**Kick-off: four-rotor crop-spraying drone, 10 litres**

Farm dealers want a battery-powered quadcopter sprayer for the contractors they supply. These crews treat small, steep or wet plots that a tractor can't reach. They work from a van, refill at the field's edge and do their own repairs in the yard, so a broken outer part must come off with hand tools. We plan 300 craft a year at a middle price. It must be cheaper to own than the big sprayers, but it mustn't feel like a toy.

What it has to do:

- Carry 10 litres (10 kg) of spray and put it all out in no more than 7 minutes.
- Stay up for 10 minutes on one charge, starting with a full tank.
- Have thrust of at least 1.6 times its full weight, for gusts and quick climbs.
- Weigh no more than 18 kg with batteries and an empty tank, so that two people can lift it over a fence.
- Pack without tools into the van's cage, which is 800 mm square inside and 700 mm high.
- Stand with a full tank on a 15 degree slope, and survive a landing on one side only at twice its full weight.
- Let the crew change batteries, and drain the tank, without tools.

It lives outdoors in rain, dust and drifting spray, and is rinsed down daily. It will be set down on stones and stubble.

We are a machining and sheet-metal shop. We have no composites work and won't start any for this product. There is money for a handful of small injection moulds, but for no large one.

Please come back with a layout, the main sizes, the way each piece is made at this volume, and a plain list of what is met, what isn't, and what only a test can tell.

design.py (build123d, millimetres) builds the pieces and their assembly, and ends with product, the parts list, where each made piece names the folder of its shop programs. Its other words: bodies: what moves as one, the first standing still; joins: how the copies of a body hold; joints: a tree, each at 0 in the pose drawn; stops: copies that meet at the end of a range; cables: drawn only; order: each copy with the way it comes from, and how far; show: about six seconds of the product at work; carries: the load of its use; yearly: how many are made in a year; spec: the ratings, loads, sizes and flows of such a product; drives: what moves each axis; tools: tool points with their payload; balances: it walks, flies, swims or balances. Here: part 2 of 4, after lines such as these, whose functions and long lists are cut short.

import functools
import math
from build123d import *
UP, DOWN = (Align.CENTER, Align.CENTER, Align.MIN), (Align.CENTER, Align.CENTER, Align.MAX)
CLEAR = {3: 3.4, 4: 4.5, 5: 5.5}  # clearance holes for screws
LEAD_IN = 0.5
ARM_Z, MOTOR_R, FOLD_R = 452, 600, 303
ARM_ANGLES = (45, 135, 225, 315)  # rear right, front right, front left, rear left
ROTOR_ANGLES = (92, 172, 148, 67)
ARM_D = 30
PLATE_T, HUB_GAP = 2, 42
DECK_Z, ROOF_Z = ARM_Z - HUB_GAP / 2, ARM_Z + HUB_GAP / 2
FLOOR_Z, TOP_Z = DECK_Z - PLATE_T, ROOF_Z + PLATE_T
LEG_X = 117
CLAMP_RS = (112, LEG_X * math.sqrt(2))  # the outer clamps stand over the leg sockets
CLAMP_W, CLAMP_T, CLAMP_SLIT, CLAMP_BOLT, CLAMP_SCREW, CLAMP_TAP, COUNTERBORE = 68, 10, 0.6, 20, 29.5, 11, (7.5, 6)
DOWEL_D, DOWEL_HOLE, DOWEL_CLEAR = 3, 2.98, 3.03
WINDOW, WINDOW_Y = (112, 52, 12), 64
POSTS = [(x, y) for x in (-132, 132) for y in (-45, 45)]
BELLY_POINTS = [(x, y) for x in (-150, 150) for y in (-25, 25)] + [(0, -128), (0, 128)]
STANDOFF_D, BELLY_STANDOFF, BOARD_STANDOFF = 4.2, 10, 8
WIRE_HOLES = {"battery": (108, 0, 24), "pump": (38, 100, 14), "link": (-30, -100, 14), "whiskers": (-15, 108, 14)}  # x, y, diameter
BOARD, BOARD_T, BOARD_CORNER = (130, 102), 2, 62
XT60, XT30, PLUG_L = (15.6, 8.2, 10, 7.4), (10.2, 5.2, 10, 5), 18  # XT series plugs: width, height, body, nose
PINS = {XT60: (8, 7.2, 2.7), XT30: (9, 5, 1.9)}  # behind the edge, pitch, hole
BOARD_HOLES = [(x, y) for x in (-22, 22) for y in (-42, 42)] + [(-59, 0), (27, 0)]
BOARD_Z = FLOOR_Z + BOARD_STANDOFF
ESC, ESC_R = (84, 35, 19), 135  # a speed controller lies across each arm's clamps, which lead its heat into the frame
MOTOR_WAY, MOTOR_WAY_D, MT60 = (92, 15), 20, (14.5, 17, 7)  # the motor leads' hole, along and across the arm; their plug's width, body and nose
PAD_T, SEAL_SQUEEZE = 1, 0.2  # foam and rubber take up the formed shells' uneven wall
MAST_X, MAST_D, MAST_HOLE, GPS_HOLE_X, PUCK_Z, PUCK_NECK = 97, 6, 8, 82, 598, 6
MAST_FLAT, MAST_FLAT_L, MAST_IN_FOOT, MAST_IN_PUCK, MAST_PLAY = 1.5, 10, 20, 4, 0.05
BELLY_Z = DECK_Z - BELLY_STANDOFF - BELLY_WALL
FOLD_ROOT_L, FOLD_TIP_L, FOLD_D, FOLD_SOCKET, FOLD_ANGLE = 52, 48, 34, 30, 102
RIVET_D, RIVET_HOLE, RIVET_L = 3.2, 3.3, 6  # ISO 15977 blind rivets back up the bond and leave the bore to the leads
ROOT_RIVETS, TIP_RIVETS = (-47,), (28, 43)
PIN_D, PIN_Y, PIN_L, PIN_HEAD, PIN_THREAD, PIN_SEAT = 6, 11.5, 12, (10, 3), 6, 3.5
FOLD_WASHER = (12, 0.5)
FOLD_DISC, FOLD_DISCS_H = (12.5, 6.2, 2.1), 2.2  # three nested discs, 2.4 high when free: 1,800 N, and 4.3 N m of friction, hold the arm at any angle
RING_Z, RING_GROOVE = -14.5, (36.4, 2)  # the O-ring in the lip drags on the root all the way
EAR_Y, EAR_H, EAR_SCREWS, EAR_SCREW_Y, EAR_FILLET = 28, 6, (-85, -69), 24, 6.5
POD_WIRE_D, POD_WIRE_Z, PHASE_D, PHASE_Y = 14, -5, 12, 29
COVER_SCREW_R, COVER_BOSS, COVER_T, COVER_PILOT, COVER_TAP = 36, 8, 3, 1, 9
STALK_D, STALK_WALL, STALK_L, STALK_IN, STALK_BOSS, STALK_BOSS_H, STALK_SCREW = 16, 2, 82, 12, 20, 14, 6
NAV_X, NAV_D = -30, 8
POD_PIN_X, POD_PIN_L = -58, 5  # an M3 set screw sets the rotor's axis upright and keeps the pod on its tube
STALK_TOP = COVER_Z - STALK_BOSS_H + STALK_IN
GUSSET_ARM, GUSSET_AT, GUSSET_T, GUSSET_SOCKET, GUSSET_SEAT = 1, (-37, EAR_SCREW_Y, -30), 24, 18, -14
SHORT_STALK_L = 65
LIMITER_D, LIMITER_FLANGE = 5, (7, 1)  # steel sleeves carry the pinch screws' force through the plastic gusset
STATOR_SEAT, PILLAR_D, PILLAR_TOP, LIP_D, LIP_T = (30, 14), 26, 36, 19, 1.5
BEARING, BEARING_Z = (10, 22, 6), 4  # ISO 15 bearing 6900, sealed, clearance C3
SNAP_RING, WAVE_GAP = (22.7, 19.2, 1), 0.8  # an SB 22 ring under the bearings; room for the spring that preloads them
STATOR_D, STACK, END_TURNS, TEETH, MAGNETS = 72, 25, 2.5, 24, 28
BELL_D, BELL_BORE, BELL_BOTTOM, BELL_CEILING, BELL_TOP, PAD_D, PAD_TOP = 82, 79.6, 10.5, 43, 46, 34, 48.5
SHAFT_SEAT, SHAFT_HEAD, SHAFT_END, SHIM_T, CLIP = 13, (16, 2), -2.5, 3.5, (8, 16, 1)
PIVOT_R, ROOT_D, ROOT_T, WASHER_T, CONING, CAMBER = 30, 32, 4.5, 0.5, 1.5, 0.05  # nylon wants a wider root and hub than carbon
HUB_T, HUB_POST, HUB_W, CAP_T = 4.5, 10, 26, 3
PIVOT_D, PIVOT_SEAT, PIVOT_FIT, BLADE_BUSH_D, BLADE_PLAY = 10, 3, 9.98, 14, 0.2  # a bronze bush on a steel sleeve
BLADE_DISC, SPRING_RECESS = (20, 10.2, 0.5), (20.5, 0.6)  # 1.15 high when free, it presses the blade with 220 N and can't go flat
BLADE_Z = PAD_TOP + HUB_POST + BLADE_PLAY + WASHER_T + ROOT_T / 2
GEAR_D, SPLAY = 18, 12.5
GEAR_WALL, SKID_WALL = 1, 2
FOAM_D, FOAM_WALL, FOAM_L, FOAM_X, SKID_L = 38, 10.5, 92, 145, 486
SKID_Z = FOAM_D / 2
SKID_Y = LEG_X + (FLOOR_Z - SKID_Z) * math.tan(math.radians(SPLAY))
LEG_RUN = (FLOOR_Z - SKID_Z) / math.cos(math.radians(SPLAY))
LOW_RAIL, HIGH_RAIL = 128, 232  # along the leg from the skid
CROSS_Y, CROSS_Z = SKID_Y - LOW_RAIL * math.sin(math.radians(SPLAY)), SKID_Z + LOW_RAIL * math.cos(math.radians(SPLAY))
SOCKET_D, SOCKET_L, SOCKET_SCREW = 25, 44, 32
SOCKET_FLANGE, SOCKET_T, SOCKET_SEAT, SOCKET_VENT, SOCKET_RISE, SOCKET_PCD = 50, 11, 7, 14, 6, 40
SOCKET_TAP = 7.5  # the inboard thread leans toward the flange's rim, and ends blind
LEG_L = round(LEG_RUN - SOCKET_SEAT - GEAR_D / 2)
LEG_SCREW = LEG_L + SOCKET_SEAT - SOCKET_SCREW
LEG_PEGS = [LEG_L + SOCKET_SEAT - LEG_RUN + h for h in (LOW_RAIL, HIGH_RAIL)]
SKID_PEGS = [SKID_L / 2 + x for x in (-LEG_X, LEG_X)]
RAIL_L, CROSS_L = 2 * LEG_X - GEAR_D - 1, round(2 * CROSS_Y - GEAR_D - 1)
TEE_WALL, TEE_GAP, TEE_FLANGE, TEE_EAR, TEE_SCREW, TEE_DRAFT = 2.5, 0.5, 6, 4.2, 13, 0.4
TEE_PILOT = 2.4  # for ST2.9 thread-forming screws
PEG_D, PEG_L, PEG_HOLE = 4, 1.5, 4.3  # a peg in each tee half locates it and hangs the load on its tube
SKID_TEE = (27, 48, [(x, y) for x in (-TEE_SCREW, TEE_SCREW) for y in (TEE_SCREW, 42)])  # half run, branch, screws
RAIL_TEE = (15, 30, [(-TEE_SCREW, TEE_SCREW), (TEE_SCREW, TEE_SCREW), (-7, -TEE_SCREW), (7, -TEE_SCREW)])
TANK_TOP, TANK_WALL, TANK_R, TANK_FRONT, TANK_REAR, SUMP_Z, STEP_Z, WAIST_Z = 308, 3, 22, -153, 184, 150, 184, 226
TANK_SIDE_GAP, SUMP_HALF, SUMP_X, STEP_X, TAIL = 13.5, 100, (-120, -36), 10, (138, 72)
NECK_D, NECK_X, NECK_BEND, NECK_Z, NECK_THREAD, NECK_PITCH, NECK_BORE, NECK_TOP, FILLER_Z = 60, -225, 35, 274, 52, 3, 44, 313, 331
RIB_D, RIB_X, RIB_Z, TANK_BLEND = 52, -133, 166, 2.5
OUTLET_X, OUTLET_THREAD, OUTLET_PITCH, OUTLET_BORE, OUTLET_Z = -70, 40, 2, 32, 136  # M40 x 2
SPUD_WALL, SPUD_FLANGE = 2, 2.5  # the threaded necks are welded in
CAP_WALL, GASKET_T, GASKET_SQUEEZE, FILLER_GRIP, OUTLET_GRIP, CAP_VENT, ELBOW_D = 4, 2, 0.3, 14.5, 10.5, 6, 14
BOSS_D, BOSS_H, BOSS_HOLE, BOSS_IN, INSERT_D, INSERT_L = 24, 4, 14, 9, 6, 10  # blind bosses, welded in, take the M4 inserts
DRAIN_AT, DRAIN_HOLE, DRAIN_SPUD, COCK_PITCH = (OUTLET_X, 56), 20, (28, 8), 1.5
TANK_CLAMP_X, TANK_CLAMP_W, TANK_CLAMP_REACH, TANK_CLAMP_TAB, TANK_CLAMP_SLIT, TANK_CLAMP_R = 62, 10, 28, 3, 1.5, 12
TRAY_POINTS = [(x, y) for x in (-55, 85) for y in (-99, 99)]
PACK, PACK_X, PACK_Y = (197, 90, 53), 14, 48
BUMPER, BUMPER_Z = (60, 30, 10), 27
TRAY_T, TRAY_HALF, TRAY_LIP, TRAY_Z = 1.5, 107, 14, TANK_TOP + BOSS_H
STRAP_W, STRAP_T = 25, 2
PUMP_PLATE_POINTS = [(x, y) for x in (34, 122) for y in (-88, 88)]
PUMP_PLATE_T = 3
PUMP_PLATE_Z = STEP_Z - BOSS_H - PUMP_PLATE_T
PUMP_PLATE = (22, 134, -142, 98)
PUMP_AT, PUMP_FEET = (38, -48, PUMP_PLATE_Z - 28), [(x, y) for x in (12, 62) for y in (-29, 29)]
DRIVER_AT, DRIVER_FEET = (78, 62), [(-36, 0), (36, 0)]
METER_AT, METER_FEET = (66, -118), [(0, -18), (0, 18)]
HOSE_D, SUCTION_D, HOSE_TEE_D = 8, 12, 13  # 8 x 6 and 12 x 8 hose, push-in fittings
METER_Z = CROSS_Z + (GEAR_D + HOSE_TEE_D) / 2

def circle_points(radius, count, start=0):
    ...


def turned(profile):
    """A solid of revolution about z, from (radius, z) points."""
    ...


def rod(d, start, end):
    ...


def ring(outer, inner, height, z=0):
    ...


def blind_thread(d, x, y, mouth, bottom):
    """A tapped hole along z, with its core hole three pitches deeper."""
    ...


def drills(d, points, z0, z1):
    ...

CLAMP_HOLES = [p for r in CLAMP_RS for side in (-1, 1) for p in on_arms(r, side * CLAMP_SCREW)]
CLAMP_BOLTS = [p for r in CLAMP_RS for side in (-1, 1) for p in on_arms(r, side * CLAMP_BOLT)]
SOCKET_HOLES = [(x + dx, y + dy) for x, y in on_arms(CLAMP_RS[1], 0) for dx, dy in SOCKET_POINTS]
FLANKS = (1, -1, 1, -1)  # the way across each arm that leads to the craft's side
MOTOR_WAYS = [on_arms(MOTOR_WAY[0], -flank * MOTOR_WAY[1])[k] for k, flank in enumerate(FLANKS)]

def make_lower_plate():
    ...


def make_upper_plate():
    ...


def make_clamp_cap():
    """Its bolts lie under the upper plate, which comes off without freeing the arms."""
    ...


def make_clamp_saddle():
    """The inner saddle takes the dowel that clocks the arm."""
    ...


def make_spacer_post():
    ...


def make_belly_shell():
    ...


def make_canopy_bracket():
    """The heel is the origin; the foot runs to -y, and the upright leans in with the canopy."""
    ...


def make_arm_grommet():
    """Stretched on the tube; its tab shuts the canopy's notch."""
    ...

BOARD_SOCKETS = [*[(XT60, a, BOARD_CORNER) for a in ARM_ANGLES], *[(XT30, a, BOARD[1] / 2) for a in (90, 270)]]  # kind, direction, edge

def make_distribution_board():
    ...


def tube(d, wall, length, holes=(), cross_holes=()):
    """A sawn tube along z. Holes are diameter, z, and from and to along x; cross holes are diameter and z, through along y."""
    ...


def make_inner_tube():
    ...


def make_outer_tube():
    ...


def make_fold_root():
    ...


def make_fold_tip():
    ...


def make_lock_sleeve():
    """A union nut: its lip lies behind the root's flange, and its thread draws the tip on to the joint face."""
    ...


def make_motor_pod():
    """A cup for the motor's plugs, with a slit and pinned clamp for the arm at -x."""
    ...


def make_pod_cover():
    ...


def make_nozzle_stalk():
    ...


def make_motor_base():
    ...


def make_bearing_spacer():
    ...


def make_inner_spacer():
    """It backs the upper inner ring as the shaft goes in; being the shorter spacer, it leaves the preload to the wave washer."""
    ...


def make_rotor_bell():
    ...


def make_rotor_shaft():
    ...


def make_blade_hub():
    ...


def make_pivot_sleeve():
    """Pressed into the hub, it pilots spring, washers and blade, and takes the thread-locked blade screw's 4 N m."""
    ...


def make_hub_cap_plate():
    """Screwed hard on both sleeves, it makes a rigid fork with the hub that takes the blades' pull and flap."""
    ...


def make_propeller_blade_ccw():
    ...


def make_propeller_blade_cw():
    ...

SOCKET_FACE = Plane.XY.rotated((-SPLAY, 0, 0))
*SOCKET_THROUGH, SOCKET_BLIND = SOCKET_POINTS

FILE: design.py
def leg_socket_profile():
    r, flange, bore, c = SOCKET_D / 2, SOCKET_FLANGE / 2, GEAR_D / 2 + 0.05, LEAD_IN
    return [(bore + c, -SOCKET_L), (r - c, -SOCKET_L), (r, c - SOCKET_L), (r, -SOCKET_T - 2), (r + 2, -SOCKET_T),
            (flange - c, -SOCKET_T), (flange, c - SOCKET_T), (flange, SOCKET_RISE),
            (SOCKET_VENT / 2, SOCKET_RISE), (SOCKET_VENT / 2, -SOCKET_SEAT), (bore, -SOCKET_SEAT), (bore, c - SOCKET_L)]


def make_leg_socket():
    """Along the leg; the flange's top is cut at the splay."""
    r = SOCKET_D / 2
    holes = drills(4, SOCKET_THROUGH, -SOCKET_T - SOCKET_RISE - 1, 0) + blind_thread(4, *SOCKET_BLIND, 0, -SOCKET_TAP)
    with BuildPart() as socket:
        add(turned(leg_socket_profile()))
        split(bisect_by=SOCKET_FACE, keep=Keep.BOTTOM)
        add([SOCKET_FACE.location * hole for hole in holes], mode=Mode.SUBTRACT)
        add([rod(CLEAR[3], (0, 0, -SOCKET_SCREW), (0, r + 1, -SOCKET_SCREW)), rod(3, (0, -r - 1, -SOCKET_SCREW), (0, 0, -SOCKET_SCREW))],
            mode=Mode.SUBTRACT)
    return socket.part


def make_leg():
    return tube(GEAR_D, GEAR_WALL, LEG_L, cross_holes=[(CLEAR[3], LEG_SCREW), *((PEG_HOLE, z) for z in LEG_PEGS)])


def make_skid():
    return tube(GEAR_D, SKID_WALL, SKID_L, cross_holes=[(PEG_HOLE, z) for z in SKID_PEGS])


def make_side_rail():
    return tube(GEAR_D, GEAR_WALL, RAIL_L, cross_holes=[(PEG_HOLE, RAIL_L / 2)])


def make_cross_rail():
    return tube(GEAR_D, GEAR_WALL, CROSS_L)


def make_foam_sleeve():
    return tube(FOAM_D, FOAM_WALL, FOAM_L)


def slot(start, end, width):
    with BuildSketch() as outline:
        SlotCenterPoint((start + end) / 2, end, width)
    return outline.sketch.face()


def tee_half(run, branch, screws):
    """Half a split tee: the run along x, the branch along y, the parting at z = TEE_GAP. Screws pass its +x ears and cut into the other half's -x ears."""
    bore, r = GEAR_D / 2, GEAR_D / 2 + TEE_WALL
    through = turned([(0, -run), (bore, -run), (r, TEE_DRAFT - run), (r, run - TEE_DRAFT), (bore, run), (0, run)])
    stub = turned([(0, 0), (r - 0.1, 0), (r - 0.1, branch - TEE_DRAFT), (bore, branch), (0, branch)])
    with BuildPart() as half:
        add(through, rotation=(0, 90, 0))
        add(stub, rotation=(-90, 0, 0))
        for x, y in screws:
            root = Vector(x, 0) if y < 0 else Vector(0, y) if y > TEE_SCREW else Vector(0, 0)
            ear = [Pos(0, 0, z) * slot(root, Vector(x, y), 2 * (TEE_EAR - lean)) for z, lean in ((TEE_GAP, 0), (TEE_GAP + TEE_FLANGE, 0.2))]
            loft(ear, ruled=True)
            add(rod(CLEAR[3] if x > 0 else TEE_PILOT, (x, y, 0), (x, y, r)), mode=Mode.SUBTRACT)
        split(bisect_by=Plane.XY.offset(TEE_GAP))
        add([rod(GEAR_D, (-run - 1, 0, 0), (run + 1, 0, 0)), rod(GEAR_D, (0, 0, 0), (0, branch + 1, 0))], mode=Mode.SUBTRACT)
        add(turned([(0, bore - PEG_L), (PEG_D / 2 - 0.15, bore - PEG_L), (PEG_D / 2 + 0.05, bore + 0.5), (0, bore + 0.5)]))
    return half.part


def make_skid_tee_half():
    return tee_half(*SKID_TEE)


def make_rail_tee_half():
    return tee_half(*RAIL_TEE)


# ================================================================ tank
def tank_half_width(z):
    """The upper sides lie parallel to the legs."""
    return SKID_Y - (z - SKID_Z) * math.tan(math.radians(SPLAY)) - TANK_SIDE_GAP / math.cos(math.radians(SPLAY))


@functools.cache
def tank_core():
    """The block that lies TANK_R inside the tank's skin."""
    top, waist = tank_half_width(TANK_TOP), tank_half_width(WAIST_Z)
    views = [(Plane.XZ, [(TANK_FRONT, TANK_TOP), (TANK_FRONT, WAIST_Z), (SUMP_X[0], SUMP_Z), (SUMP_X[1], SUMP_Z),
                         (STEP_X, STEP_Z), (TANK_REAR, STEP_Z), (TANK_REAR, TANK_TOP)]),
             (Plane.YZ, [(-top, TANK_TOP), (-waist, WAIST_Z), (-SUMP_HALF, SUMP_Z), (SUMP_HALF, SUMP_Z), (waist, WAIST_Z), (top, TANK_TOP)]),
             (Plane.XY, [(-200, -160), (TAIL[0] - 10, -160), (TANK_REAR + 10, 14 - TAIL[1]),
                         (TANK_REAR + 10, TAIL[1] - 14), (TAIL[0] - 10, 160), (-200, 160)])]
    with BuildPart() as core:
        for k, (plane, points) in enumerate(views):
            with BuildSketch(plane):
                Polygon(*points, align=None)
                offset(amount=-TANK_R, kind=Kind.INTERSECTION)
            extrude(amount=400, both=True, mode=Mode.INTERSECT if k else Mode.ADD)
    return core.part


def rounded_stub(d, height, radius):
    with BuildPart() as stub:
        Cylinder(d / 2, height, align=UP)
        fillet(stub.edges().sort_by(Axis.Z)[0], radius)
    return stub.part


@functools.cache
def filler_neck(wall):
    r, bend_top = NECK_D / 2 - wall, NECK_Z + NECK_BEND
    with BuildPart() as neck:
        with BuildSketch(Plane.XY.offset(bend_top)):
            with Locations((NECK_X, 0)):
                Circle(r)
        revolve(axis=Axis((NECK_X + NECK_BEND, 0, bend_top), (0, -1, 0)), revolution_arc=90)
        extrude(neck.faces().filter_by(Plane.YZ)[0], RIB_X + RIB_D / 2 - NECK_X - NECK_BEND)
        extrude(neck.faces().filter_by(Plane.XY)[0], NECK_TOP - wall - bend_top)
        fillet(neck.faces().filter_by(Plane.XY)[0].edges(), TANK_WALL + 0.5 - wall)
    return neck.part


@functools.cache
def tank_body(wall=0):
    """The tank's outer body, shut as it leaves the mould, or, with a wall, the room inside."""
    main, neck = offset(tank_core(), TANK_R - wall, kind=Kind.ARC), filler_neck(wall)
    rib = Pos(RIB_X, 0, RIB_Z + wall) * rounded_stub(RIB_D - 2 * wall, NECK_Z - RIB_Z - wall, 6 - wall)
    with BuildPart() as body:
        add(main)
        add([neck, rib])
        fillet(body.edges(Select.NEW), TANK_BLEND + wall)
    return body.part


SIDES = [Rot(0, 0, turn) * Pos(0, SKID_Y, SKID_Z) * Rot(SPLAY, 0, 0) for turn in (0, 180)]  # x along the skid, y outward, z up the legs
SIDE_INSERTS = [side * Pos(x, -TANK_SIDE_GAP, HIGH_RAIL + TANK_CLAMP_REACH) * Rot(-90, 0, 0) for side in SIDES for x in (-TANK_CLAMP_X, TANK_CLAMP_X)]
TOP_INSERTS = [Pos(x, y, TANK_TOP) for x, y in TRAY_POINTS]
FLOOR_INSERTS = [Pos(x, y, STEP_Z) * Rot(180, 0, 0) for x, y in PUMP_PLATE_POINTS]
INSERTS = SIDE_INSERTS + TOP_INSERTS + FLOOR_INSERTS


def make_tank():
    outer, room = tank_body(), tank_body(TANK_WALL)
    with BuildPart() as tank:
        add(outer)
        add(room, mode=Mode.SUBTRACT)
        add(drills(NECK_BORE, [(NECK_X, 0)], NECK_TOP - 4, NECK_TOP) + drills(OUTLET_BORE, [(OUTLET_X, 0)], SUMP_Z, SUMP_Z + 4), mode=Mode.SUBTRACT)
        add([seat * rod(BOSS_HOLE, (0, 0, -4), (0, 0, 1)) for seat in INSERTS] + drills(DRAIN_HOLE, [DRAIN_AT], SUMP_Z, SUMP_Z + 4), mode=Mode.SUBTRACT)
    return tank.part


def tank_boss_profile():
    body, bore, floor, c = BOSS_HOLE / 2 - 0.1, INSERT_D / 2, BOSS_H - INSERT_L - 1, LEAD_IN
    return [(0, -BOSS_IN), (body - 1, -BOSS_IN), (body, 1 - BOSS_IN), (body, 0), (BOSS_D / 2, 0), (BOSS_D / 2, BOSS_H - c),
            (BOSS_D / 2 - c, BOSS_H), (bore, BOSS_H), (bore, floor), (0, floor)]


def make_tank_boss():
    """A blind cup whose flange is spin-welded on the tank's skin at z = 0, so that no insert meets the liquid."""
    return turned(tank_boss_profile())


def drain_spud_profile():
    bore, pilot, (d, height), c = ELBOW_D / 2, DRAIN_HOLE / 2 - 0.1, DRAIN_SPUD, LEAD_IN
    return [(bore, 1 - TANK_WALL), (pilot - 0.3, 1 - TANK_WALL), (pilot, 1.3 - TANK_WALL), (pilot, 0), (d / 2, 0),
            (d / 2, height - c), (d / 2 - c, height), (bore, height)]


def make_drain_spud():
    return turned(drain_spud_profile())


FILLER_SPUD, OUTLET_SPUD = (NECK_THREAD, NECK_PITCH, NECK_BORE, FILLER_Z - NECK_TOP), (OUTLET_THREAD, OUTLET_PITCH, OUTLET_BORE, SUMP_Z - OUTLET_Z)


def spud_profile(thread, pitch, hole, height):
    """A threaded neck that is spin-welded into the tank; z = 0 is the tank's skin."""
    bore, pilot, flange, core, crest, start = hole / 2 - SPUD_WALL, hole / 2 - 0.1, thread / 2 + 2, thread / 2 - 0.7 * pitch, thread / 2, SPUD_FLANGE + 1.5 * pitch
    return [(bore, 1 - TANK_WALL), (pilot - 0.3, 1 - TANK_WALL), (pilot, 1.3 - TANK_WALL), (pilot, 0), (flange, 0),
            (flange, SPUD_FLANGE), (core, SPUD_FLANGE), (core, start), (crest, start),
            (crest, height - pitch / 2), (crest - pitch / 2, height), (bore, height)]


def make_filler_spud():
    return turned(spud_profile(*FILLER_SPUD))


def make_outlet_spud():
    return turned(spud_profile(*OUTLET_SPUD))


CAP_ROOM = GASKET_T - GASKET_SQUEEZE
FILLER_CAP, OUTLET_CAP = (NECK_THREAD, NECK_PITCH, FILLER_GRIP, 3, CAP_VENT), (OUTLET_THREAD, OUTLET_PITCH, OUTLET_GRIP, 4, ELBOW_D)


def cap_profile(thread, pitch, grip, crown, hole):
    """A knurled cap; z = 0 is the gasket's seat, the skirt runs to -z."""
    r, crest, mouth, relief = thread / 2 + CAP_WALL, thread / 2, -CAP_ROOM - grip, -1.5 * pitch
    return [(hole / 2, 0), (hole / 2, crown), (r - 1.5, crown), (r, crown - 1.5), (r, mouth + LEAD_IN),
            (r - LEAD_IN, mouth), (crest + LEAD_IN, mouth), (crest, mouth + LEAD_IN),
            (crest, relief), (crest + 0.2, relief), (crest + 0.2, 0)]


def make_filler_cap():
    return turned(cap_profile(*FILLER_CAP))


def make_outlet_cap():
    return turned(cap_profile(*OUTLET_CAP))


TANK_CLAMP_FACE = TANK_SIDE_GAP - BOSS_H
TANK_CLAMP_GRIP, TANK_CLAMP_END, TANK_CLAMP_BORE = 2 * TANK_CLAMP_TAB + TANK_CLAMP_SLIT, TANK_CLAMP_REACH + 6, GEAR_D + 0.05
TANK_CLAMP_SLIT_AT = (0, TANK_CLAMP_TAB - TANK_CLAMP_FACE)


def tank_clamp_outline():
    with BuildSketch() as outline:
        Circle(TANK_CLAMP_R)
        with Locations((0, -TANK_CLAMP_FACE)):
            Rectangle(TANK_CLAMP_END, TANK_CLAMP_GRIP, align=(Align.MIN, Align.MIN))
        fillet(outline.vertices().filter_by(lambda v: v.X < TANK_CLAMP_R and v.Y < -1), 3.2)
    return outline.sketch


def make_tank_clamp():
    """A slit ring round the rail (z); one screw shuts its tabs and holds them on the tank."""
    outline = tank_clamp_outline()
    with BuildPart() as clamp:
        with BuildSketch():
            add(outline)
            Circle(TANK_CLAMP_BORE / 2, mode=Mode.SUBTRACT)
            with Locations(TANK_CLAMP_SLIT_AT):
                Rectangle(TANK_CLAMP_END, TANK_CLAMP_SLIT, align=(Align.MIN, Align.MIN), mode=Mode.SUBTRACT)
        extrude(amount=TANK_CLAMP_W / 2, both=True)
        add(rod(CLEAR[4], (TANK_CLAMP_REACH, -TANK_CLAMP_R, 0), (TANK_CLAMP_REACH, 0, 0)), mode=Mode.SUBTRACT)
    return clamp.part


TRAY_REACH = PACK[0] / 2 + TRAY_T + 2.5  # to the outside of the lips


def tray_openings():
    with BuildSketch() as openings:
        with Locations(*[(x, y) for x in (-54, 54) for y in (-PACK_Y, PACK_Y)]):
            RectangleRounded(62, 62, 10)
        with Locations(*[(0, y) for y in (-2 * PACK_Y, 0, 2 * PACK_Y)]):
            SlotOverall(STRAP_W + 10, 8)
        with Locations(*[(x - PACK_X, y) for x, y in TRAY_POINTS]):
            Circle(CLEAR[4] / 2)
    return openings.sketch


def make_battery_tray():
    openings, t = tray_openings(), TRAY_T
    with BuildPart() as tray:
        with BuildSketch(Plane.XZ) as section:
            Rectangle(2 * TRAY_REACH, TRAY_LIP, align=(Align.CENTER, Align.MIN))
            fillet(section.vertices().group_by(Axis.Y)[0], 2 * t)
            with Locations((0, t)):
                RectangleRounded(2 * (TRAY_REACH - t), 2 * TRAY_LIP, t, align=(Align.CENTER, Align.MIN), mode=Mode.SUBTRACT)
        extrude(amount=TRAY_HALF, both=True)
        with BuildSketch():
            add(openings)
        extrude(amount=t, mode=Mode.SUBTRACT)
    return tray.part


PUMP_SCREWS = [(at[0] + x, at[1] + y) for at, feet in ((PUMP_AT, PUMP_FEET), (DRIVER_AT, DRIVER_FEET), (METER_AT, METER_FEET)) for x, y in feet]


def make_pump_plate():
    x0, x1, y0, y1 = PUMP_PLATE
    with BuildPart() as plate:
        with BuildSketch():
            with Locations(((x0 + x1) / 2, (y0 + y1) / 2)):
                RectangleRounded(x1 - x0, y1 - y0, 10)
            with Locations(((x0 + x1) / 2, PUMP_AT[1]), ((x0 + x1) / 2, 15)):
                RectangleRounded(84, 40, 10, mode=Mode.SUBTRACT)
            for d, points in ((CLEAR[4], PUMP_PLATE_POINTS), (3, PUMP_SCREWS)):
                with Locations(*points):
                    Circle(d / 2, mode=Mode.SUBTRACT)
        extrude(amount=PUMP_PLATE_T)
    return plate.part


# ================================================================ standard parts
def socket_screw(d, length, head, key):
    """The head is given as (radius, z) points from its rim up."""
    with BuildPart() as screw:
        add(turned([(0, -length), (0.38 * d, -length), (d / 2, 0.12 * d - length), (d / 2, 0), *head, (0, head[-1][1])]))
        with BuildSketch(Plane.XY.offset(head[-1][1])):
            RegularPolygon(key / 2, 6, major_radius=False)
        extrude(amount=-0.55 * head[-1][1], mode=Mode.SUBTRACT)
    return screw.part


def cap_screw(d, length):
    r = {3: 2.75, 4: 3.5}[d]
    return socket_screw(d, length, [(r, 0), (r, 0.9 * d), (0.9 * r, d)], {3: 2.5, 4: 3}[d])


def button_screw(d, length):
    r, h = 0.95 * d, 0.55 * d
    return socket_screw(d, length, [(r, 0), (r, 0.15 * h), (0.88 * r, 0.45 * h), (0.45 * r, h)], {3: 2, 4: 2.5, 5: 3}[d])


def make_lock_nut():
    with BuildPart() as nut:
        with BuildSketch():
            RegularPolygon(2.75, 6, major_radius=False)
        extrude(amount=2.4)
        add(turned([(0, 2.4), (2.6, 2.4), (2.2, 4), (0, 4)]))
        add(rod(3, (0, 0, 0), (0, 0, 4)), mode=Mode.SUBTRACT)
    return nut.part


def dowel(d, length):
    return turned([(0, 0), (0.4 * d, 0), (d / 2, 0.1 * d), (d / 2, length - 0.1 * d), (0.4 * d, length), (0, length)])


def make_fold_pin():
    """A shoulder screw. Before its thread lock cures it is turned in until the arm folds under 15 N at the motor; its shoulder doesn't bottom."""
    r, h = PIN_HEAD[0] / 2, PIN_HEAD[1]
    with BuildPart() as screw:
        add(socket_screw(5, PIN_L + PIN_THREAD, [(r, 0), (r, h - 0.6), (r - 0.6, h)], 3))
        add(rod(PIN_D - 0.03, (0, 0, 0), (0, 0, -PIN_L)))
    return screw.part


def make_set_screw(length=4):
    with BuildPart() as screw:
        add(turned([(0, -length), (1.1, -length), (1.5, 0.4 - length), (1.5, 0), (0, 0)]))
        with BuildSketch():
            RegularPolygon(0.75, 6, major_radius=False)
        extrude(amount=-1.8, mode=Mode.SUBTRACT)
    return screw.part


def make_blind_rivet():
    """As set, its body swollen to the hole; z = 0 is under the head."""
    r = RIVET_HOLE / 2  # the tail's bulge is left off
    return turned([(0.9, -RIVET_L), (r, -RIVET_L), (r, 0), (RIVET_D, 0), (RIVET_D, 0.5), (2.2, 1.3), (0.9, 1.3)])


def make_compression_limiter():
    """z = 0 is the flange's seat."""
    (flange, t), length = LIMITER_FLANGE, -EAR_H - GUSSET_SEAT
    return turned([(1.6, -t), (flange / 2, -t), (flange / 2, 0), (LIMITER_D / 2, 0), (LIMITER_D / 2, length), (1.6, length)])


def disc_spring(outer, inner, t, height):
    """One disc, or several nested, at the fitted height; the rim lies on z = 0."""
    return turned([(inner / 2, height - t), (outer / 2, 0), (outer / 2, t), (inner / 2, height)])


def make_bearing_circlip():
    outer, inner, t = SNAP_RING
    with BuildPart() as snap_ring:
        with BuildSketch():
            Circle(outer / 2)
            Circle(inner / 2, mode=Mode.SUBTRACT)
            Rectangle(outer, 4, align=(Align.MIN, Align.CENTER), mode=Mode.SUBTRACT)
        extrude(amount=t)
    return snap_ring.part


def make_tee_screw():
    return socket_screw(2.9, 13, [(2.75, 0), (2.75, 1.4), (1.8, 2.4)], 2)


def make_e_clip():
    with BuildPart() as clip:
        with BuildSketch():
            Circle(CLIP[1] / 2)
            Circle(CLIP[0] / 2, mode=Mode.SUBTRACT)
            Rectangle(CLIP[1], 0.85 * CLIP[0], align=(Align.MIN, Align.CENTER), mode=Mode.SUBTRACT)
        extrude(amount=CLIP[2])
    return clip.part


def make_sleeve_o_ring():
    return Torus((RING_GROOVE[0] + FOLD_D) / 4, 0.75)


def make_tank_insert():
    """z = 0 is the tank's skin."""
    return ring(INSERT_D, 4, INSERT_L, BOSS_H - INSERT_L)  # its knurl is left off


def make_skid_plug():
    r, bore = GEAR_D / 2, GEAR_D / 2 - SKID_WALL
    return turned([(0, 3), (r - 1.5, 3), (r, 1.5), (r, 0), (bore + 0.15, 0), (bore + 0.15, -10), (bore - 1, -11), (bore - 2, -11), (bore - 2, 0), (0, 0)])


def lead_grommet(hole, bore=None, t=PLATE_T):
    r, lip, inner = hole / 2, hole / 2 + 2, (bore or hole - 4) / 2
    return turned([(inner, -1.5), (lip - 1, -1.5), (lip, 0), (r, 0), (r, t), (lip, t), (lip - 1, t + 1.5), (inner, t + 1.5)])


def make_window_trim():
    """A rubber channel on the edge of a window in the upper plate."""
    length, width, corner = WINDOW
    with BuildPart() as trim:
        for z, height, grow in ((-1, 1, 3), (0, PLATE_T, 0), (PLATE_T, 1, 3)):
            with BuildSketch(Plane.XY.offset(z)):
                RectangleRounded(length + 2 * grow, width + 2 * grow, corner + grow)
                RectangleRounded(length - 2, width - 2, corner - 1, mode=Mode.SUBTRACT)
            extrude(amount=height)
    return trim.part


def make_vent_valve():
    """Snapped into the filler cap; z = 0 is the cap's inside."""
    r, crown = CAP_VENT / 2 + 0.15, FILLER_CAP[3]
    return turned([(1, crown + 1), (r + 1, crown + 1), (r + 1.5, crown), (r, crown), (r, 0), (r + 0.4, 0), (r - 1, -7), (1, -7)])


def cable_tie(tube_d, hose_d, spacer=0):
    """Round a tube along z and a hose that lies against it, or against a spacer, at +x."""
    reach = (tube_d + hose_d) / 2 + spacer
    turn = math.acos((tube_d - hose_d) / 2 / reach)
    with BuildPart() as tie:
        with BuildSketch():
            for grow, mode in ((0.9, Mode.ADD), (0, Mode.SUBTRACT)):
                big, small = tube_d / 2 + grow, hose_d / 2 + grow
                a, b = Vector(math.cos(turn), math.sin(turn)), Vector(math.cos(turn), -math.sin(turn))
                centre = Vector(reach, 0)
                with BuildLine():
                    ThreePointArc(a * big, (-big, 0), b * big)
                    Line(b * big, centre + b * small)
                    ThreePointArc(centre + b * small, (reach + small, 0), centre + a * small)
                    Line(centre + a * small, a * big)
                make_face(mode=mode)
            with Locations((reach + hose_d / 2 + 2.2, 0)):
                Rectangle(3.6, 5)
            if spacer:
                Rectangle(reach + hose_d / 4, hose_d + 2, align=(Align.MIN, Align.CENTER))
                Circle(tube_d / 2 - 0.01, mode=Mode.SUBTRACT)
                with Locations((reach, 0)):
                    Circle(hose_d / 2 + 0.1, mode=Mode.SUBTRACT)
        extrude(amount=1.8, both=True)
    return tie.part


# ================================================================ bought units
def make_motor_stator():
    """Laminations with 24 wound teeth, on a spoked hub."""
    z, r = STATOR_SEAT[1], STATOR_D / 2
    with BuildPart() as stator:
        with BuildSketch(Plane.XY.offset(z)):
            Circle(r)
            Circle(r - 1.5, mode=Mode.SUBTRACT)
            with PolarLocations(r, TEETH, 180 / TEETH):
                Rectangle(5, 1.8, mode=Mode.SUBTRACT)
            Circle(r - 10.5)
            with PolarLocations(r - 6.5, TEETH):
                Rectangle(10.6, 3.2)
            with PolarLocations(19, 6):
                SlotCenterToCenter(8, 6, rotation=90, mode=Mode.SUBTRACT)
            Circle(PILLAR_D / 2 + 0.03, mode=Mode.SUBTRACT)
        extrude(amount=STACK)
        with BuildSketch(Plane.XY.offset(z - END_TURNS)):
            with PolarLocations(r - 6, TEETH):
                Rectangle(8, 6.2)
        extrude(amount=STACK + 2 * END_TURNS)
    return stator.part


def make_motor_rotor():
    """A steel ring with 28 magnets."""
    r = BELL_BORE / 2 - 0.03
    with BuildPart() as rotor:
        with BuildSketch(Plane.XY.offset(STATOR_SEAT[1])):
            Circle(r)
            Circle(r - 1.5, mode=Mode.SUBTRACT)
            with PolarLocations(STATOR_D / 2 + 1.6, MAGNETS):
                Rectangle(2.2, 6.8)
        extrude(amount=STACK)
    return rotor.part


def module(length, width, height, corner=3, sockets=()):
    """A cased unit on z = 0. Sockets are x, y and width along the wall."""
    with BuildPart() as case:
        with BuildSketch():
            RectangleRounded(length, width, corner)
        extrude(amount=height)
        chamfer(case.edges().group_by(Axis.Z)[-1], 1)
        for x, y, size in sockets:
            with Locations((x, y, height / 2)):
                Box(*((2, size) if abs(x) == length / 2 else (size, 2)), 5, mode=Mode.SUBTRACT)
    return case.part


CONTROLLER, CONTROLLER_PAD = (72, 54, 16), 3
POWER_MODULE, RECEIVER, AVIONICS_AT = (44, 30, 12), (44, 26, 12), (-80, 17)
LINK, LINK_CENTRE, WHIP = (66, 36, 13), (-46, -112), ((-84, -134, 412), (-45, -154, 270))


def pad(length, width, corner, holes=()):
    """Soft sheet. Holes are x, y and diameter."""
    with BuildPart() as sheet:
        with BuildSketch():
            RectangleRounded(length, width, corner)
            for x, y, d in holes:
                with Locations((x, y)):
                    Circle(d / 2, mode=Mode.SUBTRACT)
        extrude(amount=PAD_T)
    return sheet.part


def motor_plug_key(play=0):
    """The three-cornered nose of an MT60 plug, along -z."""
    with BuildPart() as key:
        with BuildSketch() as section:
            RegularPolygon(4 + play, 3, major_radius=False, rotation=180)
            fillet(section.vertices().sort_by(Axis.X)[0], 3.5)
            fillet(section.vertices().group_by(Axis.X)[-1], 2)
        extrude(amount=-MT60[2])
    return key.part


def make_phase_plug():
    with BuildPart() as plug:
        add([motor_plug_key(0.02), rod(MT60[0], (0, 0, 0), (0, 0, MT60[1]))])
    return plug.part


ESC_SOCKET = Pos(ESC[0] / 2, 0, ESC[2] / 2) * Rot(0, 90, 0)


def make_speed_controller():
    """A finned case: the motor's socket at +x, its own supply and throttle leads at -x."""
    with BuildPart() as esc:
        add(module(*ESC))
        with Locations((0, 0, ESC[2])):
            with GridLocations(1, 5, 1, 6):
                Box(ESC[0] - 20, 3, 8, mode=Mode.SUBTRACT)
        add(ESC_SOCKET * motor_plug_key(), mode=Mode.SUBTRACT)
    return esc.part


def make_flight_controller():
    x, y = CONTROLLER[0] / 2, CONTROLLER[1] / 2
    return module(*CONTROLLER, 5, [(x, 0, 10), (x, 16, 10), (-x, -16, 10), (-x, 16, 10), (-x, 0, 8), (0, y, 20), (0, -y, 14)])


def make_data_link():
    """The radio hangs under the belly shell, with its whip."""
    top, tip = Vector(WHIP[0]), Vector(WHIP[1])
    with BuildPart() as link:
        add(Pos(*LINK_CENTRE, BELLY_Z - PAD_T) * Rot(180, 0, 0) * module(*LINK))
        add(rod(8, (top.X + 14, top.Y + 10, top.Z), top))
        with Locations(top):
            Sphere(5.5)
        add(Solid.make_cone(5, 2.2, (tip - top).length, Plane(top, z_dir=tip - top)))
    return link.part


PUCK_SCREW = Pos(MAST_FLAT + 4, 0, -2) * Rot(0, 90, 0)


def make_gnss_antenna():
    """The set screw in its neck bears on the mast's flat, and so turns the compass to the nose."""
    bore = (MAST_D + MAST_PLAY) / 2
    with BuildPart() as puck:
        with BuildSketch(Plane.XZ):
            with BuildLine():
                Polyline((0, 14), (0, MAST_IN_PUCK), (bore, MAST_IN_PUCK), (bore, -PUCK_NECK), (5, -PUCK_NECK), (8, 3), (24, 4), (26, 6), (26, 8))
                RadiusArc((26, 8), (0, 14), -62)
            make_face()
        revolve(axis=Axis.Z)
        add(PUCK_SCREW * rod(3, (0, 0, -4), (0, 0, 3)), mode=Mode.SUBTRACT)
    return puck.part


def make_navigation_lamp():
    with BuildPart() as lamp:
        add(rod(NAV_D - 0.1, (0, 0, 0), (0, 0, COVER_T + COVER_PILOT)))
        Sphere(6.5, arc_size2=0, align=None)
    return lamp.part


def board_socket(width, height, back, nose):
    """A right-angle power socket: its face at x = 0 on the board's edge, its keyed nose beyond."""
    behind, pitch, hole = PINS[width, height, back, nose]
    with BuildPart() as socket:
        Box(back, width, height, align=(Align.MAX, Align.CENTER, Align.MIN))
        add(drills(hole - 0.4, [(-behind, side * pitch / 2) for side in (-1, 1)], -BOARD_T - 1.5, 0.6 * height))
        add(plug_key(width + 0.04, height, nose))
    return socket.part

def plug_key(width, height, length):
    w, low, high = width / 2 - 1, 1, height - 1
    with BuildPart() as key:
        with BuildSketch(Plane.YZ):
            Polygon((-w, low), (w - 1.5, low), (w, low + 1.5), (w, high - 1.5), (w - 1.5, high), (-w, high), align=None)
        extrude(amount=length)
    return key.part


def lead_plug(width, height, back, nose):
    with BuildPart() as plug:
        Box(PLUG_L, width, height, align=(Align.MIN, Align.CENTER, Align.MIN))
        add(plug_key(width, height, nose), mode=Mode.SUBTRACT)
    return plug.part


BULLET_L, MAIN_LEAD_D, MOTOR_PLUG = 40, 8.2, (6, 24)


def make_bullet_plug():
    """A pair of sleeved 10 mm bullet plugs, plugged together."""
    return turned([(0, 0), (5.5, 0), (7.2, 5), (7.2, 18), (8, 18), (8, BULLET_L - 5), (5.5, BULLET_L), (0, BULLET_L)])


def make_battery_pack():
    """Six pouch cells in shrink film."""
    length, width, height = PACK
    with BuildPart() as pack:
        with BuildSketch(Plane.YZ):
            with Locations(*[(0, (k + 0.5) * height / 6) for k in range(6)]):
                RectangleRounded(width, height / 6, 2.5)
            with Locations((0, height / 2)):
                Rectangle(width - 2, height - 5)
        extrude(amount=length / 2, both=True)
        with BuildSketch(Plane.YZ.offset(-length / 2)):
            with Locations((0, height / 2)):
                RectangleRounded(width, height, 2.5)
        extrude(amount=length * 0.62)
    return pack.part


def make_battery_strap():
    width, height = PACK[1], PACK[2] + PAD_T + TRAY_T
    with BuildPart() as strap:
        with BuildSketch(Plane.YZ):
            with Locations((0, height / 2)):
                RectangleRounded(width + 2 * STRAP_T, height + 2 * STRAP_T, 1 + STRAP_T)
                RectangleRounded(width, height, 1, mode=Mode.SUBTRACT)
        extrude(amount=STRAP_W / 2, both=True)
        with Locations((0, width / 2 + STRAP_T, height / 2)):  # the buckle
            Box(STRAP_W + 6, 4, 18, align=(Align.CENTER, Align.MIN, Align.CENTER))
    return strap.part


PUMP_PORT, PUMP_PORT_REACH, FOOT_T = 98, 42, 3


def make_pump():
    """Along x: motor, crankcase and diaphragm head with its bypass valve, hung by four feet."""
    top = PUMP_PLATE_Z - PUMP_AT[2]
    with BuildPart() as pump:
        add(rod(46, (0, 0, 0), (56, 0, 0)))
        for x0, x1, size in ((56, 84, 46), (84, 112, 52), (112, 126, 24)):
            with BuildSketch(Plane.YZ.offset(x0)):
                RectangleRounded(size, size, 8)
            extrude(amount=x1 - x0)
        for x in (PUMP_FEET[0][0], PUMP_FEET[-1][0]):
            with Locations((x, 0, top)):
                Box(12, 68, FOOT_T, align=DOWN)
                Box(12, 24, 10, align=DOWN)
        add(rod(15, (PUMP_PORT, -PUMP_PORT_REACH, 0), (PUMP_PORT, PUMP_PORT_REACH, 0)))
        add(drills(CLEAR[3], PUMP_FEET, top - FOOT_T, top), mode=Mode.SUBTRACT)
        add([rod(8, (PUMP_PORT, -PUMP_PORT_REACH, 0), (PUMP_PORT, PUMP_PORT_REACH, 0)), rod(8.06, (0, 0, 0), (80, 0, 0)),
             rod(25, (10, 0, 0), (48, 0, 0)), rod(28, (62, 0, 0), (76, 0, 0))], mode=Mode.SUBTRACT)
    return pump.part


def make_pump_rotor():
    with BuildPart() as rotor:
        add([rod(8, (1, 0, 0), (79.9, 0, 0)), rod(24, (11, 0, 0), (47, 0, 0)), rod(22, (64, 0, 1.5), (74, 0, 1.5))])
    return rotor.part


def make_pump_driver():
    with BuildPart() as driver:
        add(module(60, 40, 18))
        with BuildSketch():
            SlotCenterToCenter(DRIVER_FEET[1][0] - DRIVER_FEET[0][0], 12)
        extrude(amount=FOOT_T)
        with Locations((0, 0, 18)):
            with GridLocations(1, 6, 1, 5):  # cooling grooves
                Box(52, 3, 6, mode=Mode.SUBTRACT)
        add(drills(CLEAR[3], DRIVER_FEET, 0, FOOT_T), mode=Mode.SUBTRACT)
    return driver.part


METER_REACH, TEE_REACH = 26, 19


def make_flow_meter():
    axis = PUMP_PLATE_Z - METER_Z
    with BuildPart() as meter:
        Cylinder(13, axis + 8, align=UP)
        with BuildSketch():
            SlotCenterToCenter(METER_FEET[1][1] - METER_FEET[0][1], 10, rotation=90)
        extrude(amount=FOOT_T)
        add(rod(HOSE_TEE_D, (-METER_REACH, 0, axis), (METER_REACH, 0, axis)))
        add(drills(CLEAR[3], METER_FEET, 0, FOOT_T) + [rod(6, (-METER_REACH, 0, axis), (METER_REACH, 0, axis))], mode=Mode.SUBTRACT)
    return meter.part


def push_fit(length):
    """One leg of an 8 mm push-in fitting, along z."""
    r = HOSE_TEE_D / 2
    return turned([(0, 0), (r, 0), (r, length - 4), (r - 1.5, length - 4), (r - 1.5, length - 2),
                   (r - 0.5, length - 2), (r - 0.5, length), (0, length)])


def make_hose_tee():
    """The run along x, the branch along y."""
    with BuildPart() as tee:
        for turn in ((0, 90, 0), (0, -90, 0)):
            add(push_fit(TEE_REACH), rotation=turn)
        add(rod(HOSE_TEE_D - 0.6, (0, 0, 0), (0, TEE_REACH, 0)))
        add([rod(6, (-TEE_REACH, 0, 0), (TEE_REACH, 0, 0)), rod(5.8, (0, 0, 0), (0, TEE_REACH, 0))], mode=Mode.SUBTRACT)
    return tee.part


UNION_L = 36


def make_hose_union():
    with BuildPart() as union:
        for turn in ((0, 0, 0), (180, 0, 0)):
            add(push_fit(UNION_L / 2), rotation=turn)
        add(rod(6, (0, 0, -UNION_L), (0, 0, UNION_L)), mode=Mode.SUBTRACT)
    return union.part


NOZZLE_PORT, NOZZLE_L, VALVE_Z = (-15, 6), 52, -25


def make_nozzle_body():
    """Hangs from the stalk's end at z = 0; hose port and anti-drip valve face the hub."""
    (x, z), bore = NOZZLE_PORT, STALK_D / 2 - STALK_WALL - 0.05
    with BuildPart() as body:
        add(turned([(0, STALK_IN), (bore, STALK_IN), (bore, 0), (9, 0), (9, -12), (7, -14), (7, -NOZZLE_L), (0, -NOZZLE_L)]))
        add(turned([(0, 0), (6.5, 0), (6.5, 14), (11, 16), (11, 27), (7, 29), (7, 38), (0, 38)]).rotate(Axis.Y, -90).translate((0, 0, VALVE_Z)))
        add([rod(3, (-26, a, VALVE_Z + b), (-17, a, VALVE_Z + b)) for a, b in circle_points(10.8, 8, 22.5)])  # the ribs of the valve's nut
        add([rod(11, (x, 0, z), (x, 0, -12)), rod(9, (x, 0, -6.5), (0, 0, -6.5))])
        add([rod(5, (x, 0, z), (x, 0, -9)), rod(4, (x, 0, -6.5), (0, 0, -6.5)), rod(5, (0, 0, -4), (0, 0, -NOZZLE_L)),
             rod(CLEAR[3], (0, -9, STALK_SCREW), (0, 9, STALK_SCREW))], mode=Mode.SUBTRACT)
    return body.part


def make_nozzle_cap():
    """A winged cap with its flat-fan tip."""
    z = -NOZZLE_L
    with BuildPart() as cap:
        add(turned([(7, z + 9), (11, z + 9), (12.5, z + 7), (12.5, z - 2), (10, z - 4), (10, z - 11), (6, z - 13),
                    (4, z - 17), (0.6, z - 17), (0.6, z - 14), (2.5, z - 12), (2.5, z), (7, z)]))
        with Locations((0, 0, z + 2)):
            with PolarLocations(12.5, 2, 90):
                Box(6, 4, 10)
    return cap.part


ELBOW_DROP, ELBOW_REACH = 13, 26


def make_outlet_elbow():
    """z = 0 is the inside of the outlet cap."""
    with BuildPart() as elbow:
        add([rod(ELBOW_D, (0, 0, 7), (0, 0, -4)), rod(22, (0, 0, -4), (0, 0, -6)), rod(15, (0, 0, -6), (0, 0, -ELBOW_DROP - 7.5)),
             rod(13.6, (0, 0, -ELBOW_DROP), (ELBOW_REACH, 0, -ELBOW_DROP))])
        add([rod(9, (0, 0, 7), (0, 0, -ELBOW_DROP - 4.5)), rod(8, (0, 0, -ELBOW_DROP), (ELBOW_REACH, 0, -ELBOW_DROP))], mode=Mode.SUBTRACT)
    return elbow.part


def make_strainer():
    with BuildPart() as strainer:
        add(turned([(ELBOW_D / 2, 0), (12, 0), (12, 30), (0, 30), (0, 28.5), (10.5, 28.5), (10.5, 8), (ELBOW_D / 2, 8)]))
        with Locations((0, 0, 18)):
            with PolarLocations(11, 8):
                Box(5, 2, 17, mode=Mode.SUBTRACT)
    return strainer.part


COCK_L, COCK_Z, COCK_PLUG_D, COCK_BORE = 28, -10, 12, 7


def make_drain_cock():
    """z = 0 is the face that seals on the spud."""
    with BuildPart() as cock:
        add(turned([(0, 9), (ELBOW_D / 2, 9), (ELBOW_D / 2, 0), (5, 0), (5, 4 - COCK_L), (5.6, 4 - COCK_L), (4.6, -COCK_L), (0, -COCK_L)]))
        with BuildSketch():
            RegularPolygon(9.5, 6, major_radius=False, rotation=30)
        extrude(amount=2 * COCK_Z)
        add([rod(COCK_BORE, (0, 0, 9), (0, 0, -COCK_L)), rod(COCK_PLUG_D + 0.04, (-10, 0, COCK_Z), (7, 0, COCK_Z))], mode=Mode.SUBTRACT)
    return cock.part


def make_drain_cock_plug():
    """Shut: its bore and its wing lie across the flow."""
    with BuildPart() as plug:
        add(rod(COCK_PLUG_D, (-12, 0, COCK_Z), (7, 0, COCK_Z)))
        with Locations((-16, 0, COCK_Z)):
            Box(8, 18, 4)
        add(rod(COCK_BORE, (0, -COCK_PLUG_D, COCK_Z), (0, COCK_PLUG_D, COCK_Z)), mode=Mode.SUBTRACT)
    return plug.part


# ================================================================ places
def frame(origin, x, z):
    return Plane(origin, x_dir=x, z_dir=z).location


def at(place, x=0, y=0, z=0):
    return [round(v, 3) for v in (place * Pos(x, y, z)).position]


def way(place, x, y, z):
    return [round(b - a, 5) for a, b in zip(place.position, (place * Pos(x, y, z)).position)]


FLIP, ALONG = Rot(180, 0, 0), Rot(0, 90, 0)  # z down; z along x, with x down
ARMS = [Pos(0, 0, ARM_Z) * Rot(0, 0, a) for a in ARM_ANGLES]
FOLDS = [arm * Pos(FOLD_R, 0, 0) * ALONG for arm in ARMS]
PODS = [arm * Pos(MOTOR_R, 0, 0) for arm in ARMS]
PLAIN_PODS, GUSSET_POD = [pod for k, pod in enumerate(PODS) if k != GUSSET_ARM], PODS[GUSSET_ARM]
ROTORS = [pod * Rot(0, 0, pose - a) for pod, pose, a in zip(PODS, ROTOR_ANGLES, ARM_ANGLES)]
BLADES = [rotor * Rot(0, 0, turn) * Pos(PIVOT_R, 0, BLADE_Z) for rotor in ROTORS for turn in (0, 180)]
NOZZLES = [pod * (Pos(GUSSET_AT) * Pos(0, 0, -SHORT_STALK_L) if k == GUSSET_ARM else Pos(0, 0, STALK_TOP - STALK_L)) for k, pod in enumerate(PODS)]
UNIONS = [pod * frame((-44, 0, -42), (0, 1, 0), (0.77, 0, -0.64)) for pod in PLAIN_PODS]
LEGS = [side * Pos(x, 0, 0) for side in SIDES for x in (LEG_X, -LEG_X)]  # in the order of the arms
SOCKETS = [leg * Pos(0, 0, LEG_RUN) for leg in LEGS]
SKID_TEES = [leg * frame((0, 0, 0), (-1, 0, 0), (0, 1, 0)) for leg in LEGS]
RAIL_TEES = [side * frame((way_x * LEG_X, 0, h), (0, 0, -way_x), (0, 1, 0)) for side in SIDES for h in (LOW_RAIL, HIGH_RAIL) for way_x in (1, -1)]
RAIL_TEES += [frame((0, side * CROSS_Y, CROSS_Z), (-side, 0, 0), (0, 0, 1)) for side in (1, -1)]
TEE_BOLTS = [tee * Rot(0, turn, 0) * Pos(x, y) for turn in (0, 180) for tees, kind in ((SKID_TEES, SKID_TEE), (RAIL_TEES, RAIL_TEE))
             for tee in tees for x, y in kind[2] if x > 0]
RIVET_SEATS = [fold * Pos(side * FOLD_D / 2, 0, z) * Rot(0, side * 90, 0) for z in ROOT_RIVETS + TIP_RIVETS for side in (-1, 1) for fold in FOLDS]
HINGES = [fold * Pos(0, PIN_Y, 0) * Rot(0, -90, 0) for fold in FOLDS]  # z up the pin
ESCS = [arm * Pos(ESC_R, 0, TOP_Z - ARM_Z) * Rot(0, 0, -90 * flank) for arm, flank in zip(ARMS, FLANKS)]
MOTOR_PLUGS = [Pos(-12, -6, -9) * Rot(0, 0, -25) * Pos(0, y, 0) * ALONG for y in (0, -7, 7)]  # in the pod
MAST_FOOT, PUCK = Pos(MAST_X, 0, TOP_Z), Pos(MAST_X, 0, PUCK_Z)
COCK = Pos(*DRAIN_AT, SUMP_Z - DRAIN_SPUD[1])
POST_SEATS = [Pos(*p, FLOOR_Z) * FLIP for p in POSTS] + [Pos(*p, TOP_Z) for p in POSTS] + [Pos(MAST_X, 0, ROOF_Z) * FLIP]
BELLY_SEATS = [Pos(x, y, BELLY_Z) * FLIP for x, y in BELLY_POINTS]
TEE_FACE = TEE_GAP + TEE_FLANGE
BOARD_TOP = BOARD_Z + BOARD_T
ARM_PLUGS, AUX_PLUGS = ([Rot(0, 0, angle) * Pos(edge, 0, BOARD_TOP) for kind, angle, edge in BOARD_SOCKETS if kind == size]
                        for size in (XT60, XT30))
FILLER, OUTLET = Pos(NECK_X, 0, FILLER_Z + CAP_ROOM), Pos(OUTLET_X, 0, OUTLET_Z - CAP_ROOM)
SIDE_TEES = [side * frame((0, (GEAR_D + HOSE_TEE_D) / 2, HIGH_RAIL), (1, 0, 0), (0, 1, 0)) for side in SIDES]
MAIN_TEE = Pos(0, METER_AT[1], METER_Z)
TEE_TIES = [side * frame((x, 0, HIGH_RAIL), (0, 1, 0), (1, 0, 0)) for side in SIDES for x in (-10, 10)]
TEE_TIES += [frame((0, METER_AT[1] + 12, CROSS_Z), (0, 0, 1), (0, 1, 0))]
PUMP = Pos(PUMP_AT)
LINK_PLUG = Plane((148, -133, 312), z_dir=(3, 0, -2)).location
MAIN_PLUGS = [Plane((142, side * 34, 354), z_dir=(-3, -side * 3, 6)).location for side in (-1, 1)]  # plus, minus
ARM_TIE_X, FOLD_TIE_Z, LEG_TIES, HOSE_GAP = -118, 22, (286, 350), (GEAR_D + HOSE_D) / 2
FOLD_TIE_SPACER = 7  # holds the hose clear of the lock sleeve's knurl
PUMP_LEAD_TIES = (265, 190)
LEG_HOSES = [leg * Rot(0, 0, turn) for leg, turn in zip(LEGS, (135, 45, 135, 45))]  # x points from the leg to its hose
HOSE_TIES = [hose * Pos(0, 0, h) for hose in LEG_HOSES for h in LEG_TIES]
LOOP_TIES = [SIDES[1] * frame((-35, 0, 0), (0, 0, 1), (1, 0, 0)), LEGS[3] * Pos(0, 0, 78), LEGS[3] * Pos(0, 0, 164) * Rot(0, 0, -80)]

if __name__ == "__main__":
    lower_half, upper_half = frame((0, 0, 0), (0, 1, 0), (1, 0, 0)), frame((0, 0, 0), (0, -1, 0), (1, 0, 0))
    across = Rot(-90, 0, 0)  # z along y
    clamp_cap, saddle, post = make_clamp_cap(), make_clamp_saddle(), make_spacer_post()
    bracket, grommet = make_canopy_bracket(), make_arm_grommet()
    inner, outer, long_stalk = make_inner_tube(), make_outer_tube(), make_nozzle_stalk()
    fold_root, fold_tip, sleeve = make_fold_root(), make_fold_tip(), make_lock_sleeve()
    pod_body, cover, base, spacer = make_motor_pod(), make_pod_cover(), make_motor_base(), make_bearing_spacer()
    bell, shaft, hub, cap_plate = make_rotor_bell(), make_rotor_shaft(), make_blade_hub(), make_hub_cap_plate()
    blade_ccw, blade_cw, pivot_sleeve, inner_spacer = make_propeller_blade_ccw(), make_propeller_blade_cw(), make_pivot_sleeve(), make_inner_spacer()
    leg_socket, leg_tube, skid, rail, foam = make_leg_socket(), make_leg(), make_skid(), make_side_rail(), make_foam_sleeve()
    skid_tee, rail_tee, tank_clamp, tank_boss = make_skid_tee_half(), make_rail_tee_half(), make_tank_clamp(), make_tank_boss()

    stator, magnets, esc, nav_lamp = make_motor_stator(), make_motor_rotor(), make_speed_controller(), make_navigation_lamp()
    nozzle, nozzle_cap, union, hose_tee = make_nozzle_body(), make_nozzle_cap(), make_hose_union(), make_hose_tee()
    pack, pack_pad, bumper, strap = make_battery_pack(), pad(*PACK[:2], 3), pad(*BUMPER), make_battery_strap()
    xt60, xt60_plug, xt30, xt30_plug = board_socket(*XT60), lead_plug(*XT60), board_socket(*XT30), lead_plug(*XT30)
    inner_ring, outer_ring = ring(13.8, BEARING[0], BEARING[2]), ring(BEARING[1], 14.4, BEARING[2])
    shim, e_clip, o_ring = ring(13.5, BEARING[0] + 0.1, SHIM_T), make_e_clip(), make_sleeve_o_ring()
    snap_ring, wave_spring = make_bearing_circlip(), ring(13.4, BEARING[0] + 0.2, WAVE_GAP)  # the spring's waves are left off
    blade_washer, blade_bush = ring(HUB_W, PIVOT_D + 0.2, WASHER_T), ring(BLADE_BUSH_D, PIVOT_D + 0.05, ROOT_T, -ROOT_T / 2)
    blade_spring, fold_spring = disc_spring(*BLADE_DISC, SPRING_RECESS[1] + BLADE_PLAY), disc_spring(*FOLD_DISC, FOLD_DISCS_H)
    fold_washer, phase_plug, motor_plug = ring(FOLD_WASHER[0], PIN_D + 0.1, FOLD_WASHER[1]), make_phase_plug(), dowel(*MOTOR_PLUG)
    cap = {size: cap_screw(*size) for size in ((3, 10), (3, 12), (3, 20), (4, 8), (4, 10), (4, 25))}
    button = {size: button_screw(*size) for size in ((3, 5), (3, 6), (3, 8), (3, 10), (3, 20), (3, 25), (4, 10), (4, 16), (5, 20))}
    lock_nut, tee_screw, insert, skid_plug = make_lock_nut(), make_tee_screw(), make_tank_insert(), make_skid_plug()
    fold_pin, clamp_dowel, pod_pin, rivet = make_fold_pin(), dowel(DOWEL_D, 8), make_set_screw(POD_PIN_L), make_blind_rivet()
    belly_standoff, board_standoff = ring(STANDOFF_D, 3, BELLY_STANDOFF), ring(STANDOFF_D, 3, BOARD_STANDOFF)
    sealing_washer, small_grommet = ring(7, 3.2, PAD_T + SEAL_SQUEEZE, -SEAL_SQUEEZE), lead_grommet(WIRE_HOLES["pump"][2])
    lead_bush, phase_bush = ring(POD_WIRE_D + 0.2, POD_WIRE_D - 2, 13), ring(PHASE_D + 0.2, PHASE_D - 3, 7.5)
    arm_tie, fold_tie, leg_tie = cable_tie(ARM_D, HOSE_D), cable_tie(FOLD_D, HOSE_D, FOLD_TIE_SPACER), cable_tie(GEAR_D, HOSE_D)
    tee_tie, limiter = cable_tie(GEAR_D, HOSE_TEE_D), make_compression_limiter()
    main_plug, window_trim, motor_grommet = make_bullet_plug(), make_window_trim(), lead_grommet(MOTOR_WAY_D)

    assembly = Compound(children=[
        Pos(0, 0, FLOOR_Z) * make_lower_plate(),  # Lower plate-1
        Pos(0, 0, ROOF_Z) * make_upper_plate(),  # Upper plate-1
        *[Pos(0, y, ROOF_Z) * window_trim for y in (-WINDOW_Y, WINDOW_Y)],  # Window trim
        *[Pos(x, y, ROOF_Z) * motor_grommet for x, y in MOTOR_WAYS],  # Motor lead grommet
        *[place * esc for place in ESCS],  # Speed controller
        *[place * ESC_SOCKET * phase_plug for place in ESCS],  # Phase plug
        *[arm * Pos(r, 0, 0) * lower_half * saddle for r in CLAMP_RS for arm in ARMS],  # Clamp saddle
        *[arm * Pos(r, 0, 0) * upper_half * clamp_cap for r in CLAMP_RS for arm in ARMS],  # Clamp cap
        *[arm * Pos(CLAMP_RS[0], 0, -HUB_GAP / 2) * clamp_dowel for arm in ARMS],  # Clamp dowel
        *[Pos(x, y, ROOF_Z - COUNTERBORE[1]) * cap[4, 25] for x, y in CLAMP_BOLTS],  # Clamp bolt, thread lock
        *[Pos(x, y, FLOOR_Z) * FLIP * button[4, 10] for x, y in CLAMP_HOLES],  # Saddle screw, thread lock
        *[Pos(x, y, TOP_Z) * button[4, 10] for x, y in CLAMP_HOLES],  # Upper plate screw, thread lock
        *[Pos(x, y, DECK_Z) * cap[4, 8] for x, y in SOCKET_HOLES],  # Socket screw, thread lock
        *[Pos(x, y, DECK_Z) * post for x, y in POSTS],  # Spacer post
        *[place * button[4, 10] for place in POST_SEATS],  # Post screw, thread lock
        *[Pos(x, y, DECK_Z) * FLIP * belly_standoff for x, y in BELLY_POINTS],  # Belly standoff
        *[Pos(x, y, FLOOR_Z) * board_standoff for x, y in BOARD_HOLES],  # Board standoff
        Pos(*WIRE_HOLES["battery"][:2], FLOOR_Z) * lead_grommet(WIRE_HOLES["battery"][2]),  # Battery lead grommet-1
        *[Pos(x, y, FLOOR_Z) * small_grommet for x, y, _ in list(WIRE_HOLES.values())[1:]],  # Lead grommet
        Pos(0, 0, BOARD_Z) * make_distribution_board(),  # Distribution board-1
        *[Pos(x, y, BOARD_TOP) * button[3, 6] for x, y in BOARD_HOLES],  # Board screw, thread lock
        frame((WIRE_HOLES["battery"][0], -MAIN_LEAD_D / 2, DECK_Z + 3.5), (0, 1, 0), (0, 0, 1)) * cable_tie(MAIN_LEAD_D, MAIN_LEAD_D),  # Lead tie-1
        *[place * xt60 for place in ARM_PLUGS],  # Arm socket
        *[place * xt60_plug for place in ARM_PLUGS],  # Arm plug
        *[place * xt30 for place in AUX_PLUGS],  # Auxiliary socket
        *[place * xt30_plug for place in AUX_PLUGS],  # Auxiliary plug
        Pos(0, 0, TOP_Z) * module(CONTROLLER[0] - 6, CONTROLLER[1] - 6, CONTROLLER_PAD),  # Controller pad-1
        Pos(0, 0, TOP_Z + CONTROLLER_PAD) * make_flight_controller(),  # Flight controller-1
        Pos(AVIONICS_AT[0], -AVIONICS_AT[1], TOP_Z) * module(*POWER_MODULE),  # Power module-1
        Pos(*AVIONICS_AT, TOP_Z) * module(*RECEIVER),  # Receiver-1
        make_data_link(),  # Data link-1
        Pos(*LINK_CENTRE, BELLY_Z - PAD_T) * pad(*LINK[:2], 3, [(WIRE_HOLES["link"][0] - LINK_CENTRE[0], WIRE_HOLES["link"][1] - LINK_CENTRE[1], 9)]),  # Link pad-1
        make_belly_shell(),  # Belly shell-1
